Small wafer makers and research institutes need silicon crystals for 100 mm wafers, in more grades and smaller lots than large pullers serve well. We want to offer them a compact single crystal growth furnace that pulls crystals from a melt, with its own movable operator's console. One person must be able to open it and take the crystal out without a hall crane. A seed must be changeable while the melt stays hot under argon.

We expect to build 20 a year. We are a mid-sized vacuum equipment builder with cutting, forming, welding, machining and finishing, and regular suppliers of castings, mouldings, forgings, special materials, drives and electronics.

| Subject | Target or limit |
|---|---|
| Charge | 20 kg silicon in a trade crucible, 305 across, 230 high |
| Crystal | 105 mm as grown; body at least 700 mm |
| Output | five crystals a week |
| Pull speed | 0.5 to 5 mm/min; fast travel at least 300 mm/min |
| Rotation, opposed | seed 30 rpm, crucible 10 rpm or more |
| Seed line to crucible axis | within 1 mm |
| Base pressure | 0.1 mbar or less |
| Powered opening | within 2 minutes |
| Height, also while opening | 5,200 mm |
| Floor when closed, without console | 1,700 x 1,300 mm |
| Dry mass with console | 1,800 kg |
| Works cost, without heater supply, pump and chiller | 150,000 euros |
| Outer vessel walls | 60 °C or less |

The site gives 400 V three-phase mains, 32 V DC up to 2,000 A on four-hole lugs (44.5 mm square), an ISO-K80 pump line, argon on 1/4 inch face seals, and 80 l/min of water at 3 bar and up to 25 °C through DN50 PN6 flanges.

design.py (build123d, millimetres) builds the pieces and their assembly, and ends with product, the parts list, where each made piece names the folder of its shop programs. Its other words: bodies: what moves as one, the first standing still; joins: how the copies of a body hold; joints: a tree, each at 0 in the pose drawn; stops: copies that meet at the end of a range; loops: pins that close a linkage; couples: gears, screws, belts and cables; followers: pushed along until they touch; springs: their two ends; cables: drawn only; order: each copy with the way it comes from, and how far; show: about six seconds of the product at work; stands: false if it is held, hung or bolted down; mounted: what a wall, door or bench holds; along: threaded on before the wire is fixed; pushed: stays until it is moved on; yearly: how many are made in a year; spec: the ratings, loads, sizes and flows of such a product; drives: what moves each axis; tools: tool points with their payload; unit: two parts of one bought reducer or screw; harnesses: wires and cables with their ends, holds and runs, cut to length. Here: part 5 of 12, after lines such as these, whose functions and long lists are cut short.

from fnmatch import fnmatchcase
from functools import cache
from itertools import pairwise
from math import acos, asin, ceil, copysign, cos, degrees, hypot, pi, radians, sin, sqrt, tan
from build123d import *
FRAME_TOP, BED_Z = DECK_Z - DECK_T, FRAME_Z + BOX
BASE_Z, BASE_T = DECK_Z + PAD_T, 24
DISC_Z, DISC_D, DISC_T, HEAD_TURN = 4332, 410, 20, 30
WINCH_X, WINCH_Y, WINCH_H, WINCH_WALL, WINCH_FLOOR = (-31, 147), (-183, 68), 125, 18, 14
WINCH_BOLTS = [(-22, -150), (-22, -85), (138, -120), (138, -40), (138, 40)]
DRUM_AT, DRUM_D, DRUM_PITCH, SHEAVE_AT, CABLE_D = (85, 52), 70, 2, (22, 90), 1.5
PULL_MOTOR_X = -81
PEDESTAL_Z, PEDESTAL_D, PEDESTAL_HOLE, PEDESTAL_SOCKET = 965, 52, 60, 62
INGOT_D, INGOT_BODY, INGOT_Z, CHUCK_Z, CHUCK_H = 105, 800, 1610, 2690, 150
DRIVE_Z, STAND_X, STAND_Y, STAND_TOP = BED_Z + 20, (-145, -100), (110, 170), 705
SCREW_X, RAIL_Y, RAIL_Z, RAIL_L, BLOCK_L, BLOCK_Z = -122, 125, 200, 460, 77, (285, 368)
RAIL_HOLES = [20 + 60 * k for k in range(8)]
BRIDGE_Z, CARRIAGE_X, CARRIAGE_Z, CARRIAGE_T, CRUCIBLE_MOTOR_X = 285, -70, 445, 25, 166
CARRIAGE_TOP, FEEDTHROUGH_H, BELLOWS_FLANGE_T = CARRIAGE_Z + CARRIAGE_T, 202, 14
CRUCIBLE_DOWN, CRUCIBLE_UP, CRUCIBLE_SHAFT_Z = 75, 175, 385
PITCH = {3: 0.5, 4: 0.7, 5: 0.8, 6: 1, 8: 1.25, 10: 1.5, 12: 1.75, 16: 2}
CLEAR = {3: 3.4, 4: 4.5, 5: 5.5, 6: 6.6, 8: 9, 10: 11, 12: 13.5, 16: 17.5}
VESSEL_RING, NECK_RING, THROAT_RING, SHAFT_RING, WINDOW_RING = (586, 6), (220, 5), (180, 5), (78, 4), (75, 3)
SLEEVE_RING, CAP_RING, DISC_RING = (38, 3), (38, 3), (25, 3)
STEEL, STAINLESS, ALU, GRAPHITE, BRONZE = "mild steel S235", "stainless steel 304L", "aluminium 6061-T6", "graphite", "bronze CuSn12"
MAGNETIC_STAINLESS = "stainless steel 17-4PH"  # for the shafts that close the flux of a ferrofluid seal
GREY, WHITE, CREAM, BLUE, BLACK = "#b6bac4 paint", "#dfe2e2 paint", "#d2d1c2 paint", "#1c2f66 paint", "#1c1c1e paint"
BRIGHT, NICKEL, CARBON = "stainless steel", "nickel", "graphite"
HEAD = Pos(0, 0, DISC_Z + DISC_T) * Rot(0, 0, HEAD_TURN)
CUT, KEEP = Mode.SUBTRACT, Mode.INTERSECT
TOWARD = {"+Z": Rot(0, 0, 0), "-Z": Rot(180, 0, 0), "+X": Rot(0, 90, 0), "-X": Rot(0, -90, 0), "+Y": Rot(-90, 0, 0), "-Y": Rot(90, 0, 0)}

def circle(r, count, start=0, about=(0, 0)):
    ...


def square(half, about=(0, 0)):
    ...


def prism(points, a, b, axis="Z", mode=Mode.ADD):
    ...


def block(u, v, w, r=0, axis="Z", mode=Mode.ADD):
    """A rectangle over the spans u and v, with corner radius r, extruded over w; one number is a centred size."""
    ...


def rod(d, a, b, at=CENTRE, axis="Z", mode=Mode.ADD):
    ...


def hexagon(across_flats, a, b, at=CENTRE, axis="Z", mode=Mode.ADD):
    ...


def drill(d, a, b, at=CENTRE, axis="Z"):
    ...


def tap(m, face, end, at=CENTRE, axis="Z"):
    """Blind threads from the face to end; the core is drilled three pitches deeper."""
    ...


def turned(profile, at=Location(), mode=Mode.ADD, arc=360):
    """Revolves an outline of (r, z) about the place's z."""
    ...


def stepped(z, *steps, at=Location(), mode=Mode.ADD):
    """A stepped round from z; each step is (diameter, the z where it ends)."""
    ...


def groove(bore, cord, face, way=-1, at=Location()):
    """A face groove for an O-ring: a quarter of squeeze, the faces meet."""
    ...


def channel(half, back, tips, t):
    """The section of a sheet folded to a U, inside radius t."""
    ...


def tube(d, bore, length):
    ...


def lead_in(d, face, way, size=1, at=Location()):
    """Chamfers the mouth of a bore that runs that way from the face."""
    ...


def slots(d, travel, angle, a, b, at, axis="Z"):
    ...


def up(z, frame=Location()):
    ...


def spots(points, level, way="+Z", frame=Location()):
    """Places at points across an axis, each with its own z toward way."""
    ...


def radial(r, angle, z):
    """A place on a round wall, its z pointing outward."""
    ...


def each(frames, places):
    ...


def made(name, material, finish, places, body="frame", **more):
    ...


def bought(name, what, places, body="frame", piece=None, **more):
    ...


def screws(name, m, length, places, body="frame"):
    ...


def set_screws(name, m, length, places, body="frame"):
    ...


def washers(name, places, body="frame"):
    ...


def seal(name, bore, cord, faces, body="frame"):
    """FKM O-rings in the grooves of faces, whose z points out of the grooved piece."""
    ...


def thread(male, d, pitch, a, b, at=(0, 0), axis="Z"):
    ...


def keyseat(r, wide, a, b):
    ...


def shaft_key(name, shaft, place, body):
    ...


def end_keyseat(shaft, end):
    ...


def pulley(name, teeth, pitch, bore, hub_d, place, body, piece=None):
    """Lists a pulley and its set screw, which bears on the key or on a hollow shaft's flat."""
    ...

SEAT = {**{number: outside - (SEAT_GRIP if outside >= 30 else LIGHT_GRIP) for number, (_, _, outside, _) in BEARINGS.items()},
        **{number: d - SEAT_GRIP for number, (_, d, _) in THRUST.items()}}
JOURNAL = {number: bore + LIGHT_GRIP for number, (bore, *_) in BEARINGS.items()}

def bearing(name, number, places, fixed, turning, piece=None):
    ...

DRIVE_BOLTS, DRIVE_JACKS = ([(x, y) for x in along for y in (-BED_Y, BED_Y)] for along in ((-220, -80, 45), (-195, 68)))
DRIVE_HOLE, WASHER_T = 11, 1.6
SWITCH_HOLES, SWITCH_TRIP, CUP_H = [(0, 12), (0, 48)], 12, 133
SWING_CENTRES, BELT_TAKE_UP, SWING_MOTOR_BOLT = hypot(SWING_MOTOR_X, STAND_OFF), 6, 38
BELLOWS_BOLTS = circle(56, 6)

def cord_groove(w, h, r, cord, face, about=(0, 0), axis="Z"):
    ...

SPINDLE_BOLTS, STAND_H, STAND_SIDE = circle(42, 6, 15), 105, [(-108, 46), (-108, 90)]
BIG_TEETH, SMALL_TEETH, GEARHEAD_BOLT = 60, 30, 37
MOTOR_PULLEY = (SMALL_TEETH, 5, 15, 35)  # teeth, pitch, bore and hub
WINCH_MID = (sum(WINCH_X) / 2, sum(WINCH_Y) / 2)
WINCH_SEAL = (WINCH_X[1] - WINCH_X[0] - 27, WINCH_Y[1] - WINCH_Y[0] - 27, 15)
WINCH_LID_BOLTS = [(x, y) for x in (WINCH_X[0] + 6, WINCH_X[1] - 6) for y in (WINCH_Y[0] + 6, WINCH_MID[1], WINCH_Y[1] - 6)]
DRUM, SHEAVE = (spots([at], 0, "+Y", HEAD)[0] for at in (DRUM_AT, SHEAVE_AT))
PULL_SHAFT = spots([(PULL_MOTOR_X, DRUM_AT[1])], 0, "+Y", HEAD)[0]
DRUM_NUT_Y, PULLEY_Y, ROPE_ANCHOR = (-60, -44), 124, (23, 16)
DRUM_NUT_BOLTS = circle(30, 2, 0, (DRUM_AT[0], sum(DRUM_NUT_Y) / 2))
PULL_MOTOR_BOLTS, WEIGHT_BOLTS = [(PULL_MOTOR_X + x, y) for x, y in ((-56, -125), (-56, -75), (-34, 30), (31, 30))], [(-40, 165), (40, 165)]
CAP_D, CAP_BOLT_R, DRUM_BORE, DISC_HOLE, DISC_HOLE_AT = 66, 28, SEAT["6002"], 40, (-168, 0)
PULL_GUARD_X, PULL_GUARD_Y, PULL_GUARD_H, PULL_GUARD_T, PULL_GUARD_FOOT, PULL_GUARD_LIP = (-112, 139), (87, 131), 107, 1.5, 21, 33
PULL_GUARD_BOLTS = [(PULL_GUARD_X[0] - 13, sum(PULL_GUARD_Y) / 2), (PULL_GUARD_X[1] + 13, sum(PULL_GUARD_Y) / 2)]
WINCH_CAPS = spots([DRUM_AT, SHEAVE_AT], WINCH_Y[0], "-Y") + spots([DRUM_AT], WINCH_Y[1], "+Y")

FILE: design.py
def make_head_disc():
    with BuildPart() as p:
        tube(DISC_D, 16, DISC_T)
        groove(*DISC_RING, DISC_T)
        drill(CLEAR[6], 0, DISC_T, SPINDLE_BOLTS)
        drill(11, DISC_T - 7, DISC_T, SPINDLE_BOLTS)
        drill(CLEAR[8], 0, DISC_T, WINCH_BOLTS + WEIGHT_BOLTS)
        drill(18, 0, 9, WINCH_BOLTS + WEIGHT_BOLTS)
        drill(6, 0, DISC_T, PULL_MOTOR_BOLTS)
        tap(5, DISC_T, DISC_T - 10, PULL_GUARD_BOLTS)
        drill(DISC_HOLE, 0, DISC_T, [DISC_HOLE_AT])
    return p.part


def make_winch_housing():
    (left, right), (front, back) = WINCH_X, WINCH_Y
    with BuildPart() as p:
        block(WINCH_X, WINCH_Y, (0, WINCH_H), 3)
        block((left + WINCH_WALL, right - WINCH_WALL), (front + WINCH_WALL, back - WINCH_WALL), (WINCH_FLOOR, WINCH_H), 12, mode=CUT)
        cord_groove(*WINCH_SEAL, 3, WINCH_H, WINCH_MID)
        drill(16, 0, WINCH_FLOOR)
        drill(DRUM_BORE, front, back, [DRUM_AT], "Y")
        drill(30.5, front, front + WINCH_WALL, [SHEAVE_AT], "Y")
        for face, way in ((front, 1), (back, -1)):
            tap(4, face, face + 10 * way, circle(CAP_BOLT_R, 4, 45, DRUM_AT), "Y")
        tap(4, front, front + 10, circle(CAP_BOLT_R, 4, 45, SHEAVE_AT), "Y")
        for cap in WINCH_CAPS:
            groove(*CAP_RING, 0, at=cap)
        tap(8, 0, 16, WINCH_BOLTS)
        tap(5, WINCH_H, WINCH_H - 14, WINCH_LID_BOLTS)
        tap(5, WINCH_FLOOR, WINCH_FLOOR - 8, DRUM_NUT_BOLTS)
    return p.part


def make_winch_lid():
    with BuildPart() as p:
        block(WINCH_X, WINCH_Y, (0, 10), 3)
        drill(CLEAR[5], 0, 10, WINCH_LID_BOLTS)
    return p.part


def make_drum_shaft():
    with BuildPart() as p:
        stepped(WINCH_Y[0] - 8, (JOURNAL["6002"], WINCH_Y[0] + 9), (16.95, WINCH_Y[1] - 9), (JOURNAL["6002"], WINCH_Y[1]), (14.97, PULLEY_Y))
        keyseat(5.5, 5, -40, -10)
        end_keyseat(15, PULLEY_Y)
    return p.part


def make_cable_drum():
    """Its nose has the pitch of the cable's groove, so that the cable always leaves at the sheave. Three turns stay on it, and a set screw pinches the end."""
    with BuildPart() as p:
        stepped(-78, (28, -20), (DRUM_D - CABLE_D, 20))
        drill(17, -78, 20)
        block((0, 10.8), 5.05, (-78, 20), mode=CUT)
        tap(5, DRUM_D / 2, 20, [(0, ROPE_ANCHOR[1])], "X")
        drill(CLEAR[3], -DRUM_D / 2, 4, [ROPE_ANCHOR], "Y")
    return p.part


def make_drum_nut():
    axis = DRUM_AT[1] - WINCH_FLOOR
    with BuildPart() as p:
        prism([(-37, 0), (37, 0), (37, 13), (19, 13, 6), (19, axis + 20, 8), (-19, axis + 20, 8), (-19, 13, 6), (-37, 13)], *DRUM_NUT_Y, "Y")
        drill(28, *DRUM_NUT_Y, [(0, axis)], "Y")
        drill(CLEAR[5], 0, 13, [(x - DRUM_AT[0], y) for x, y in DRUM_NUT_BOLTS])
    return p.part


def make_sheave():
    root, seat = SHEAVE_AT[0] - CABLE_D / 2, SEAT["608"] / 2
    with BuildPart() as p:
        turned([(seat, -3.5), (25, -3.5), (25, -2), (root, -0.8), (root, 0.8), (25, 2), (25, 5), (9, 5), (9, 3.5), (seat, 3.5)])
    return p.part


def make_load_cell():
    """A flanged journal that weighs the crystal."""
    with BuildPart() as p:
        stepped(WINCH_Y[0] - 14, (38, WINCH_Y[0] - 6), (CAP_D, WINCH_Y[0]), (30, -40), (11, -3.5), (JOURNAL["608"], 3.5), (6, 4.25), (7.9, 6))
        drill(CLEAR[4], WINCH_Y[0] - 6, WINCH_Y[0], circle(CAP_BOLT_R, 4, 45))
    return p.part


def make_shaft_cap(length, bore_depth):
    with BuildPart() as p:
        stepped(0, (CAP_D, 6), (40, length))
        drill(15.1, 0, bore_depth)
        drill(24, 0, 1)
        drill(CLEAR[4], 0, 6, circle(CAP_BOLT_R, 4, 45))
    return p.part


def make_pull_motor_case():
    axis = [(0, DRUM_AT[1])]
    with BuildPart() as p:
        block((-65, 42), (-150, -58), (0, 8), 5)
        block(84, (-66, 80), (0, 8), 5)
        block(88, (6, 92), (-152, -60), 12, "Y")
        rod(44, -60, 80, axis, "Y")
        block(20, (58, 80), (0, 40))
        rod(56, -158, -150, axis, "Y")
        turned([(0, 85), (27, 85), (27, 146, 10), (0, 146)], Pos(14, -112, 0))
        drill(15.2, 70, 80, axis, "Y")
        slots(CLEAR[6], BELT_TAKE_UP, 0, 0, 8, [(x - PULL_MOTOR_X, y) for x, y in PULL_MOTOR_BOLTS])
    return p.part


def make_pull_guard():
    """A folded hood over the winch's belt, whose front lip ends above the shafts."""
    t, high, (left, right), (front, back) = PULL_GUARD_T, PULL_GUARD_H, PULL_GUARD_X, PULL_GUARD_Y
    hat = [(left - PULL_GUARD_FOOT, 0), (left - PULL_GUARD_FOOT, t), (left, t, t), (left, high, 2 * t), (right, high, 2 * t), (right, t, t), (right + PULL_GUARD_FOOT, t),
           (right + PULL_GUARD_FOOT, 0), (right - t, 0, 2 * t), (right - t, high - t, t), (left + t, high - t, t), (left + t, 0, 2 * t)]
    with BuildPart() as p:
        prism(hat, front + 3 * t, back - 3 * t, "Y")
        prism([(y + (front + back) / 2, *rest) for y, *rest in channel((back - front) / 2, high, 2 * t, t)], left + 3 * t, right - 3 * t, "X")
        block(PULL_GUARD_X, (front, front + t), (0, high - PULL_GUARD_LIP), mode=CUT)
        drill(CLEAR[5], 0, t, PULL_GUARD_BOLTS)
    return p.part


def make_balance_weight():
    with BuildPart() as p:
        block(130, (140, 190), (0, 90), 5)
        tap(8, 0, 16, WEIGHT_BOLTS)
    return p.part


PULL_MOTOR = "worm gear servo 48 V 100 W, 900:1, 3.3 rpm, 25 N m, self-locking"
made("Head disc", ALU, "#96968a paint", up(-DISC_T, HEAD), "head")
seal("Disc seal", *DISC_RING, [up(DISC_Z), HEAD], "head")
screws("Disc screw", 6, 25, spots(SPINDLE_BOLTS, -7, frame=HEAD), "head")
made("Winch housing", ALU, "aluminium", HEAD, "head")
screws("Winch screw", 8, 25, spots(WINCH_BOLTS + WEIGHT_BOLTS, 9 - DISC_T, "-Z", HEAD), "head")
made("Winch lid", ALU, "aluminium", up(WINCH_H, HEAD), "head")
bought("Winch lid seal", "O-ring 228 x 3 FKM", HEAD * Pos(*WINCH_MID, WINCH_H - 0.375 * 3), "head", material="rubber FKM", finish="black rubber")
screws("Winch lid screw", 5, 20, spots(WINCH_LID_BOLTS, WINCH_H + 10, frame=HEAD), "head")
made("Drum shaft", MAGNETIC_STAINLESS, BRIGHT, DRUM, "winch")
shaft_key("Drum key", 17, up(-40, DRUM), "winch")
made("Cable drum", STAINLESS, BRIGHT, DRUM, "drum", threads=[thread(True, 28, DRUM_PITCH, -78, -24), thread(True, DRUM_D - CABLE_D, DRUM_PITCH, -20, 20)])
set_screws("Cable screw", 5, 8, DRUM * radial(ROPE_ANCHOR[0] + 8, 0, ROPE_ANCHOR[1]), "drum")
made("Drum nut", BRONZE, "bronze", HEAD * Pos(DRUM_AT[0], 0, WINCH_FLOOR), "head", threads=[thread(False, 28, DRUM_PITCH, *DRUM_NUT_Y, (0, DRUM_AT[1] - WINCH_FLOOR), "Y")])
screws("Drum nut screw", 5, 20, spots(DRUM_NUT_BOLTS, WINCH_FLOOR + 13, frame=HEAD), "head")
bearing("Drum bearing", "6002", [up(WINCH_Y[0], DRUM), up(WINCH_Y[1] - 9, DRUM)], "head", "winch", "Bearing 6002")
made("Sheave", STAINLESS, BRIGHT, SHEAVE * TOWARD["-Z"], "sheave")
bearing("Sheave bearing", "608", up(-3.5, SHEAVE), "sheave", "head")
bought("Sheave clip", "DIN6799 6", up(3.5, SHEAVE) * Rot(0, 0, 90), "head", material="stainless steel 420")
bought("Load cell", "sealed journal load cell 1 kN with amplifier, 24 V 1 W", SHEAVE, "head", finish="#3c4044 paint", grams=700)
bought("Drum encoder", "sealed multi-turn encoder cap with two end switches, 24 V 1 W", up(WINCH_Y[0], DRUM) * TOWARD["-Z"], "head", finish=BLACK, grams=220)
bought("Drum seal", "flanged ferrofluid seal, bore 15", up(WINCH_Y[1], DRUM), "head", finish=BRIGHT, grams=220)
seal("Cap seal", *CAP_RING, each([HEAD], WINCH_CAPS), "head")
screws("Cap screw", 4, 12, spots(circle(CAP_BOLT_R, 4, 45, DRUM_AT) + circle(CAP_BOLT_R, 4, 45, SHEAVE_AT), WINCH_Y[0] - 6, "-Y", HEAD)
       + spots(circle(CAP_BOLT_R, 4, 45, DRUM_AT), WINCH_Y[1] + 6, "+Y", HEAD), "head")
pulley("Drum pulley", BIG_TEETH, 5, 15, 40, up(PULLEY_Y, DRUM) * TOWARD["-Z"], "winch")
pulley("Pull pulley", *MOTOR_PULLEY, up(PULLEY_Y, PULL_SHAFT) * TOWARD["-Z"], "pull motor", "Motor pulley")
bought("Pull belt", "toothed belt HTD 560-5M-15", up(PULLEY_Y - 31, DRUM) * Rot(0, 0, 180), "head", "Short belt", material="rubber CR", finish="black rubber")
bought("Pull motor case", PULL_MOTOR, HEAD * Pos(PULL_MOTOR_X, 0, 0), "head", finish="#1a2248 paint", grams=3800)
bought("Pull motor shaft", PULL_MOTOR, up(80, PULL_SHAFT), "pull motor", finish="steel", grams=50)
screws("Pull motor screw", 6, 20, spots(PULL_MOTOR_BOLTS, 8, frame=HEAD), "head")
made("Pull guard", "steel DC01", WHITE, HEAD, "head")
screws("Pull guard screw", 5, 10, spots(PULL_GUARD_BOLTS, PULL_GUARD_T, frame=HEAD), "head")
made("Balance weight", STEEL, NICKEL, HEAD, "head")


SEED_D, SEED_DEPTH, SEED_PIN_Z, SEED_PIN_SEAT = 12, 30, 20, 11
CHUCK_D, CHUCK_CONE, TERMINAL_STUD, TERMINAL_H, CHUCK_SCREW_Z = 32, 25, 18, 26, CHUCK_H - 14


def make_seed_chuck():
    """Heavy enough to keep the cable taut."""
    r = CHUCK_D / 2
    with BuildPart() as p:
        turned([(0, 0), (10, 0), (r, CHUCK_CONE), (r, CHUCK_H - CHUCK_CONE), (7, CHUCK_H), (0, CHUCK_H)])
        drill(SEED_D + 0.1, 0, SEED_DEPTH + 2)
        drill(3, -r, 0, [(0, SEED_PIN_Z)], "X")
        drill(3.1, 0, r, [(0, SEED_PIN_Z)], "X")
        drill(6.5, SEED_PIN_SEAT, r, [(0, SEED_PIN_Z)], "X")
        tap(6, CHUCK_H, CHUCK_H - TERMINAL_STUD - 2)
        drill(5, 0, r, [(0, CHUCK_SCREW_Z)], "X")
    return p.part


def make_rope_terminal():
    """Swaged onto the rope; a set screw on its flat keeps the chuck from unscrewing."""
    with BuildPart() as p:
        stepped(-TERMINAL_STUD, (6, 0), (4.5, TERMINAL_H))
        hexagon(10, 0, 5)
        block((2, 3), 6, (-TERMINAL_STUD, -10), mode=CUT)
        drill(CABLE_D, 6, TERMINAL_H)
    return p.part


def make_ingot():
    """Tail, body, shoulder, neck and seed."""
    r, shoulder, top = INGOT_D / 2, 100 + INGOT_BODY, CHUCK_Z + SEED_DEPTH - INGOT_Z
    with BuildPart() as p:
        turned([(0, 0), (3, 0), (r, 100), (r, shoulder), (2, shoulder + 35), (2, top - 75), (SEED_D / 2, top - 65), (SEED_D / 2, top), (0, top)])
        drill(3.05, -SEED_D, SEED_D, [(0, CHUCK_Z + SEED_PIN_Z - INGOT_Z)], "X")
    return p.part


made("Seed chuck", "molybdenum", "steel", up(CHUCK_Z), "seed")
bought("Rope terminal", "swaged stud terminal M6 for 1.5 mm rope", up(CHUCK_Z + CHUCK_H), "seed", material="stainless steel 316L", finish=BRIGHT,
       threads=[thread(True, 6, PITCH[6], 0, -TERMINAL_STUD)])
set_screws("Chuck screw", 5, 8, radial(10, 0, CHUCK_Z + CHUCK_SCREW_Z), "seed")
bought("Seed pin", "molybdenum cap screw M3x25", radial(SEED_PIN_SEAT, 0, CHUCK_Z + SEED_PIN_Z), "seed", material="molybdenum", finish="steel", threads=[thread(True, 3, PITCH[3], -15, -25)])
bought("Ingot", "silicon ingot 105 x 800 on its seed", up(INGOT_Z), "seed", material="crystal silicon", finish="#6c7280 paint", prop=True)


# ---------------------------------------------------------------- crucible lift and rotation
POST_Y, SCREW = sum(STAND_Y) / 2, Pos(SCREW_X, 0, 0)
POST_BOLTS, POST_H = [(SCREW_X, -15), (SCREW_X, 15)], STAND_TOP - DRIVE_Z
STAND_FEET = [(x, side * POST_Y + y) for side in (-1, 1) for x, y in POST_BOLTS]
BRIDGE_BOLTS = [(SCREW_X + x, BRIDGE_Z + 12.5) for x in (-14, 4)]
BLOCK_BOLTS = [(y, BLOCK_L / 2 + z) for y in (-16, 16) for z in (-18, 18)]
CHEEK_BOLTS, NUT_BOLTS, STOP_Y, STOP_L = [(40, 0), (120, 0)], circle(23.5, 4, 45), 60, STAND_TOP - CARRIAGE_TOP - CRUCIBLE_UP
FEEDTHROUGH_BOLTS, PLUG_BOX_BOLT = square(45), 38
GEAR_BOLTS = [(x, y) for x in (-40, 40) for y in (-85, 62)]
CHEEKS = [Pos(CARRIAGE_X, side * RAIL_Y, BLOCK_Z[0]) for side in (-1, 1)]
BELLOWS_Z = CARRIAGE_TOP + FEEDTHROUGH_H + BELLOWS_FLANGE_T
BELLOWS_L = BASE_Z - BELLOWS_FLANGE_T - BELLOWS_Z
CRUCIBLE_MOTOR, SLEEVE_Z, STAY_AT = Pos(CRUCIBLE_MOTOR_X, 0, CARRIAGE_TOP), (400, 660), (0, 78)
STROKE_SWITCHES = [Pos(STAND_X[0], POST_Y, z) * Rot(0, 0, -90) for z in (CARRIAGE_Z - CRUCIBLE_DOWN - 45, CARRIAGE_Z + CRUCIBLE_UP + 10)]
TONGUE_X, FLAG_BOLTS = SCREW_X - 36, [(40, CARRIAGE_T / 2), (65, CARRIAGE_T / 2)]
BRACE_Y, BRACE_BOLT_X, BEARING_CAP_BOLTS = STAND_Y[1] - 10, 48, [(x, y) for x in (-13, 13) for y in (-21, 21)]
BRACE_BOLTS = [(BRACE_BOLT_X, side * BRACE_Y) for side in (-1, 1)]
PAN_X, PAN_HALF, PAN_H, PAN_T, PAN_BOLTS = (-58, 216), 58, 47, 1.5, [(x, y) for x in (60, 190) for y in (-70, 70)]
SHAFT_SEAL_Z, BEARING_CAP_T = (225, 250), 8
PLUG_BOX, PLUG_BOX_SOCKETS = Pos(-14, -200, DRIVE_Z), square(14, (0, 52))
FEEDTHROUGH_TAILS = [(22, 160), (-22, 160)]


def make_drive_base():
    with BuildPart() as p:
        prism([(-245, -220, 5), (80, -220, 5), (80, -135, 5), (-40, -135, 15), (-40, 135, 15), (80, 135, 5), (80, 220, 5), (-245, 220, 5)], 0, 20)
        drill(DRIVE_HOLE, 0, 20, DRIVE_BOLTS)
        drill(10, 0, 20, DRIVE_JACKS)
        drill(CLEAR[10], 0, 20, STAND_FEET + BRACE_BOLTS)
        drill(17.5, 0, 11, STAND_FEET + BRACE_BOLTS)
        drill(8, 0, 20, [(SCREW_X + x, y) for x, y in GEAR_BOLTS])
        drill(5, 0, 20, circle(PLUG_BOX_BOLT, 2, 0, tuple(PLUG_BOX.position)))
    return p.part


def rail_post(side):
    block(STAND_X, STAND_Y[1] - STAND_Y[0], (0, POST_H))
    tap(10, 0, 24, POST_BOLTS)
    tap(10, POST_H, POST_H - 33, POST_BOLTS)
    tap(5, STAND_X[1], STAND_X[1] - 13, [(side * (RAIL_Y - POST_Y), RAIL_Z - DRIVE_Z + z) for z in RAIL_HOLES], "X")
    drill(CLEAR[8], -30, 30, [(x, z - DRIVE_Z) for x, z in BRIDGE_BOLTS], "Y")


def make_front_rail_post():
    with BuildPart() as p:
        rail_post(-1)
    return p.part


def make_rear_rail_post():
    with BuildPart() as p:
        rail_post(1)
        tap(5, STAND_X[0], STAND_X[0] + 10, [(0, s.position.Z - DRIVE_Z + z) for s in STROKE_SWITCHES for _, z in SWITCH_HOLES], "X")
    return p.part


def make_stand_brace():
    with BuildPart() as p:
        prism([(STAND_X[1], POST_H - 5), (STAND_X[1], POST_H - 125), (32, 0), (72, 0)], -10, 10, "Y")
        tap(10, 0, 24, [(BRACE_BOLT_X, 0)])
    return p.part


def make_top_bridge():
    with BuildPart() as p:
        block(56, 2 * STAND_Y[1], (0, 30), 3)
        stepped(0, (27, 21), (SEAT["6002"], 30), mode=CUT)
        lead_in(SEAT["6002"], 30, -1, 0.5)
        tap(4, 30, 20, BEARING_CAP_BOLTS)
        drill(CLEAR[10], 0, 30, [(0, y) for _, y in STAND_FEET])
        tap(8, 0, 14, [(0, STOP_Y)])
    return p.part


def make_lower_bridge():
    half = [(22, -STAND_Y[0]), (22, -65, 15), (35, -30, 15), (35, 30, 15), (22, 65, 15), (22, STAND_Y[0])]
    with BuildPart() as p:
        prism(half + [(-x, *rest) for x, *rest in half[::-1]], 0, 25)
        stepped(0, (27, 7), (SEAT["7002"], 25), mode=CUT)
        lead_in(SEAT["7002"], 25, -1, 0.5)
        tap(4, 25, 15, BEARING_CAP_BOLTS)
        tap(8, 25, 11, [(0, STOP_Y)])
        for side in (-1, 1):
            tap(8, side * STAND_Y[0], side * (STAND_Y[0] - 22), [(x - SCREW_X, z - BRIDGE_Z) for x, z in BRIDGE_BOLTS], "Y")
    return p.part


def make_stop_post():
    with BuildPart() as p:
        turned([(0, -12), (3, -12), (4, -11), (4, -3), (3.1, -3), (3.1, 0), (9, 0), (9, STOP_L - 1), (8, STOP_L), (0, STOP_L)])
        drill(CLEAR[5], -9, 9, [(0, STOP_L / 2)], "X")  # for a tommy bar
    return p.part


def make_bearing_cap():
    """Holds the outer rings down in a bridge."""
    with BuildPart() as p:
        block(40, 56, (0, BEARING_CAP_T), 4)
        drill(27, 0, BEARING_CAP_T)
        drill(CLEAR[4], 0, BEARING_CAP_T, BEARING_CAP_BOLTS)
    return p.part


def make_stroke_flag():
    """Passes 3 from the sides of the inductive switches."""
    edge = POST_Y - 18
    with BuildPart() as p:
        prism([(0, 30), (0, edge, 4), (-28, edge), (-28, edge - 2), (-2, edge - 2, 2), (-2, 30)], 0, CARRIAGE_T)
        drill(CLEAR[5], -2, 0, FLAG_BOLTS, "X")
    return p.part


def make_belt_pan():
    """Guards the crucible's belt from below."""
    t, (left, right) = PAN_T, PAN_X
    with BuildPart() as p:
        prism(channel(PAN_HALF, -PAN_H, -6, t), left + 3 * t, right - 3 * t, "X")
        prism([(x + (left + right) / 2, *rest) for x, *rest in channel((right - left) / 2, -PAN_H, -2, t)], 3 * t - PAN_HALF, PAN_HALF - 3 * t, "Y")
        for side in (-1, 1):
            brim = [(PAN_HALF - t, -6), (PAN_HALF - t, 0, 2 * t), (80, 0), (80, -t), (PAN_HALF, -t, t), (PAN_HALF, -6)]
            prism([(side * y, *rest) for y, *rest in brim], 40, right - 3 * t, "X")
        drill(62, -PAN_H, 0)
        drill(CLEAR[5], -t, 0, PAN_BOLTS)
    return p.part


def make_guide_rail():
    with BuildPart() as p:
        prism([(0, -10), (17.5, -10), (17.5, 10), (0, 10)], 0, RAIL_L)
        drill(5, 0, RAIL_L, [(11, -10.5), (11, 10.5)])
        drill(6, 0, 18, [(0, z) for z in RAIL_HOLES], "X")
        drill(9.5, 9, 18, [(0, z) for z in RAIL_HOLES], "X")
    return p.part


def make_guide_block():
    with BuildPart() as p:
        block((4.6, 30), 44, (0, BLOCK_L), 1.5)
        block((0, 17.55), 20.1, (0, BLOCK_L), mode=CUT)
        rod(4.9, 0, BLOCK_L, [(11, -10.5), (11, 10.5)])
        drill(5, 23, 30, BLOCK_BOLTS, "X")
    return p.part


def make_ball_screw():
    with BuildPart() as p:
        stepped(DRIVE_Z + 30 - BRIDGE_Z, (14, -3), (15, 25), (20, STAND_TOP + 21 - BRIDGE_Z), (15, STAND_TOP + 30 - BRIDGE_Z))
        keyseat(4, 5, -70, -40)
    return p.part


def make_ball_nut():
    with BuildPart() as p:
        stepped(-10, (58, 0), (36, 32))
        drill(20.1, -10, 32)
        drill(CLEAR[6], -10, 0, NUT_BOLTS)
    return p.part


def make_stroke_motor_case():
    worm = Pos(0, -30, 58) * TOWARD["-X"]
    with BuildPart() as p:
        block(100, (-96, 73), (0, 8), 6)
        block(100, (-74, 50), (8, 88), 12)
        stepped(45, (60, 70), (100, 80), (70, 125), (108, 150), (114, 250), (96, 285), at=worm)
        stepped(20, (28.2, 47.9), (48.2, 68.1), (28.2, 88), mode=CUT)
        drill(CLEAR[8], 0, 8, GEAR_BOLTS)
    return p.part


def make_carriage_cheek():
    high = CARRIAGE_Z - BLOCK_Z[0]
    with BuildPart() as p:
        block((0, 14), 44, (0, high))
        prism([(14, 0), (28, 0), (140, high - 30), (140, high), (14, high)], -8, 8, "Y")
        drill(CLEAR[5], 0, 14, [(y, b - BLOCK_Z[0] + z) for b in BLOCK_Z for y, z in BLOCK_BOLTS], "X")
        tap(8, high, high - 18, CHEEK_BOLTS)
    return p.part


def make_carriage_plate():
    half = [(TONGUE_X, 80, 6), (CARRIAGE_X, 80, 12), (CARRIAGE_X, 147, 3), (240, 147, 10)]
    with BuildPart() as p:
        prism(half + [(x, -y, r) for x, y, r in half[::-1]], 0, CARRIAGE_T)
        drill(70, 0, CARRIAGE_T)
        drill(36, 0, CARRIAGE_T, [(SCREW_X, 0)])
        drill(34, 0, CARRIAGE_T, [(CRUCIBLE_MOTOR_X, 0)])
        tap(5, 0, 12, PAN_BOLTS)
        tap(5, TONGUE_X, TONGUE_X + 12, FLAG_BOLTS, "X")
        drill(6, 0, CARRIAGE_T, [(SCREW_X + x, y) for x, y in NUT_BOLTS] + [STAY_AT])
        slots(CLEAR[6], BELT_TAKE_UP, 0, 0, CARRIAGE_T, square(GEARHEAD_BOLT, (CRUCIBLE_MOTOR_X, 0)))
        slots(12, BELT_TAKE_UP, 0, 0, CARRIAGE_T - 9, square(GEARHEAD_BOLT, (CRUCIBLE_MOTOR_X, 0)))
        drill(CLEAR[8], 0, CARRIAGE_T, FEEDTHROUGH_BOLTS + [(CARRIAGE_X + x, side * RAIL_Y) for x, _ in CHEEK_BOLTS for side in (-1, 1)])
    return p.part


def make_feedthrough_case():
    with BuildPart() as p:
        block(120, 120, (0, 105), 14)
        stepped(-8, (70, 105), (124, 135), (88, FEEDTHROUGH_H - 14), (130, FEEDTHROUGH_H))
        rod(12, 50, 105, [(0, FEEDTHROUGH_H - 7)], "X")
        rod(12, 25, 85, FEEDTHROUGH_TAILS, "Y")
        turned([(31, 152), (39, 152), (39, 168), (31, 168)], Rot(0, 0, 115), CUT, 310)  # water channel
        drill(8, 25, 85, FEEDTHROUGH_TAILS, "Y")
        drill(55.2, -8, FEEDTHROUGH_H)
        drill(8, 0, 18, FEEDTHROUGH_BOLTS)
        drill(6, FEEDTHROUGH_H - 14, FEEDTHROUGH_H, BELLOWS_BOLTS)
    return p.part


def make_feedthrough_sleeve():
    with BuildPart() as p:
        tube(55, 40, SLEEVE_Z[1] - SLEEVE_Z[0])
        block((26.5, 30), 30, (0, 16), mode=CUT)
    return p.part


SHAFT_SEAT, SHAFT_SHOULDER, SHAFT_BORE = PEDESTAL_Z - CRUCIBLE_SHAFT_Z, SLEEVE_Z[1] - CRUCIBLE_SHAFT_Z, 22.5
SHAFT_TIP = SHAFT_SEAT + PEDESTAL_SOCKET - 2
SHAFT_BORE_L, DIP_PIPE_D, DIP_PIPE_BORE, DIP_PIPE_Z, DIP_PIPE_L = SHAFT_TIP - 20, 12, 9, 2, SHAFT_TIP - 35
CRUCIBLE_SHAFT = [(0, 0), (19, 0), (20, 1), (20, 18), (19.985, 18), (19.985, SHAFT_SHOULDER), (22.5, SHAFT_SHOULDER), (22.5, SHAFT_SEAT), (17.95, SHAFT_SEAT),
                  (17.95, SHAFT_TIP - 2), (16, SHAFT_TIP), (0, SHAFT_TIP)]
SHAFT_GROOVES = [[(17.7, z - 2), (21, z - 2), (21, z + 2), (17.7, z + 2)] for z in SHAFT_SEAL_Z]


def make_crucible_shaft():
    """Water rises in the dip pipe and comes back round it; two O-rings seal the shaft in the feedthrough's sleeve."""
    with BuildPart() as p:
        turned(CRUCIBLE_SHAFT)
        for section in SHAFT_GROOVES:
            turned(section, mode=CUT)
        stepped(0, (24, 16), (SHAFT_BORE, SHAFT_BORE_L), mode=CUT)
    return p.part


def make_dip_pipe():
    """Comes down inside the shaft; the union is screwed onto its end a hand below the shaft's mouth, and then into the shaft."""
    with BuildPart() as p:
        tube(DIP_PIPE_D, DIP_PIPE_BORE, DIP_PIPE_L)
    return p.part


def make_union_rotor():
    with BuildPart() as p:
        stepped(-40, (22, -12), (24, 14))
        hexagon(30, -12, 0)
        stepped(-40, (DIP_PIPE_BORE, DIP_PIPE_Z), (DIP_PIPE_D, 14), mode=CUT)
        drill(3, -40, 14, circle(8.6, 8))
    return p.part


def make_union_body():
    with BuildPart() as p:
        rod(50, -90, -14)
        block(20, (0, STAY_AT[1] + 10), (-20, -14), 4)
        rod(12, 0, 60, [(0, -48), (0, -76)], "X")
        drill(22.1, -82, -14)
        drill(8, 0, 60, [(0, -48), (0, -76)], "X")
        drill(CLEAR[6], -20, -14, [STAY_AT])
    return p.part


STAY_L = CARRIAGE_Z - CRUCIBLE_SHAFT_Z + 14


def make_union_stay():
    with BuildPart() as p:
        hexagon(13, -STAY_L, 0)
        rod(6, 0, 12)
        drill(6, -STAY_L, 14 - STAY_L)
    return p.part


def make_bellows_flange():
    with BuildPart() as p:
        tube(130, 60, BELLOWS_FLANGE_T)
        groove(*SHAFT_RING, 0, 1)
        drill(CLEAR[6], 0, BELLOWS_FLANGE_T, BELLOWS_BOLTS)
    return p.part


def make_shaft_bellows():
    with BuildPart() as p:
        tube(90, 62, BELLOWS_L)
    return p.part


def make_plug_box():
    with BuildPart() as p:
        block(88, 36, (0, 4), 4)
        block(60, (2, 88), 40, 8, "Y")
        rod(12, -32, -20, PLUG_BOX_SOCKETS, "Y")
        drill(CLEAR[5], 0, 4, circle(PLUG_BOX_BOLT, 2))
    return p.part


GUIDE_SET, BALL_SCREW = "linear guide size 20, rail 460 with two blocks and wipers", "ball screw 20 x 5 with flanged nut"
STROKE_MOTOR = "worm gear servo 230 V 400 W, 100:1, 30 rpm, 20 N m, self-locking"
FEEDTHROUGH, UNION = "water-cooled ferrofluid feedthrough with bearings, bore 40", "two-way rotary union M24x1.5, for a supply pipe M12x1"
made("Drive base", STEEL, GREY, up(BED_Z))
washers("Drive base washer", spots(DRIVE_BOLTS, DRIVE_Z))
screws("Drive base screw", 8, 40, spots(DRIVE_BOLTS, DRIVE_Z + WASHER_T))
screws("Jacking screw", 10, 30, spots(DRIVE_JACKS, BED_Z + 30))
made("Front rail post", STEEL, WHITE, Pos(0, -POST_Y, DRIVE_Z))
made("Rear rail post", STEEL, WHITE, Pos(0, POST_Y, DRIVE_Z))
made("Stand brace", STEEL, WHITE, [Pos(0, side * BRACE_Y, DRIVE_Z) for side in (-1, 1)])
screws("Post foot screw", 10, 30, spots(STAND_FEET + BRACE_BOLTS, BED_Z + 11, "-Z"))
made("Top bridge", STEEL, "blackened steel", up(STAND_TOP, SCREW), threads=[thread(False, 8, PITCH[8], 0, 14, (0, STOP_Y))])
screws("Top bridge screw", 10, 60, spots(STAND_FEET, STAND_TOP + 30))
made("Lower bridge", STEEL, "blackened steel", up(BRIDGE_Z, SCREW), threads=[thread(False, 8, PITCH[8], 25, 11, (0, STOP_Y))])
screws("Lower bridge screw", 8, 80, spots(BRIDGE_BOLTS, -STAND_Y[1], "-Y") + spots(BRIDGE_BOLTS, STAND_Y[1], "+Y"))
made("Stop post", STEEL, "blackened steel", [Pos(SCREW_X, STOP_Y, BRIDGE_Z + 25), Pos(SCREW_X, STOP_Y, STAND_TOP) * TOWARD["-Z"]], threads=[thread(True, 8, PITCH[8], -3, -12)])
bought("Guide rail", GUIDE_SET, [Pos(STAND_X[1], side * RAIL_Y, RAIL_Z) for side in (-1, 1)], material="bearing steel 100Cr6", finish="steel")
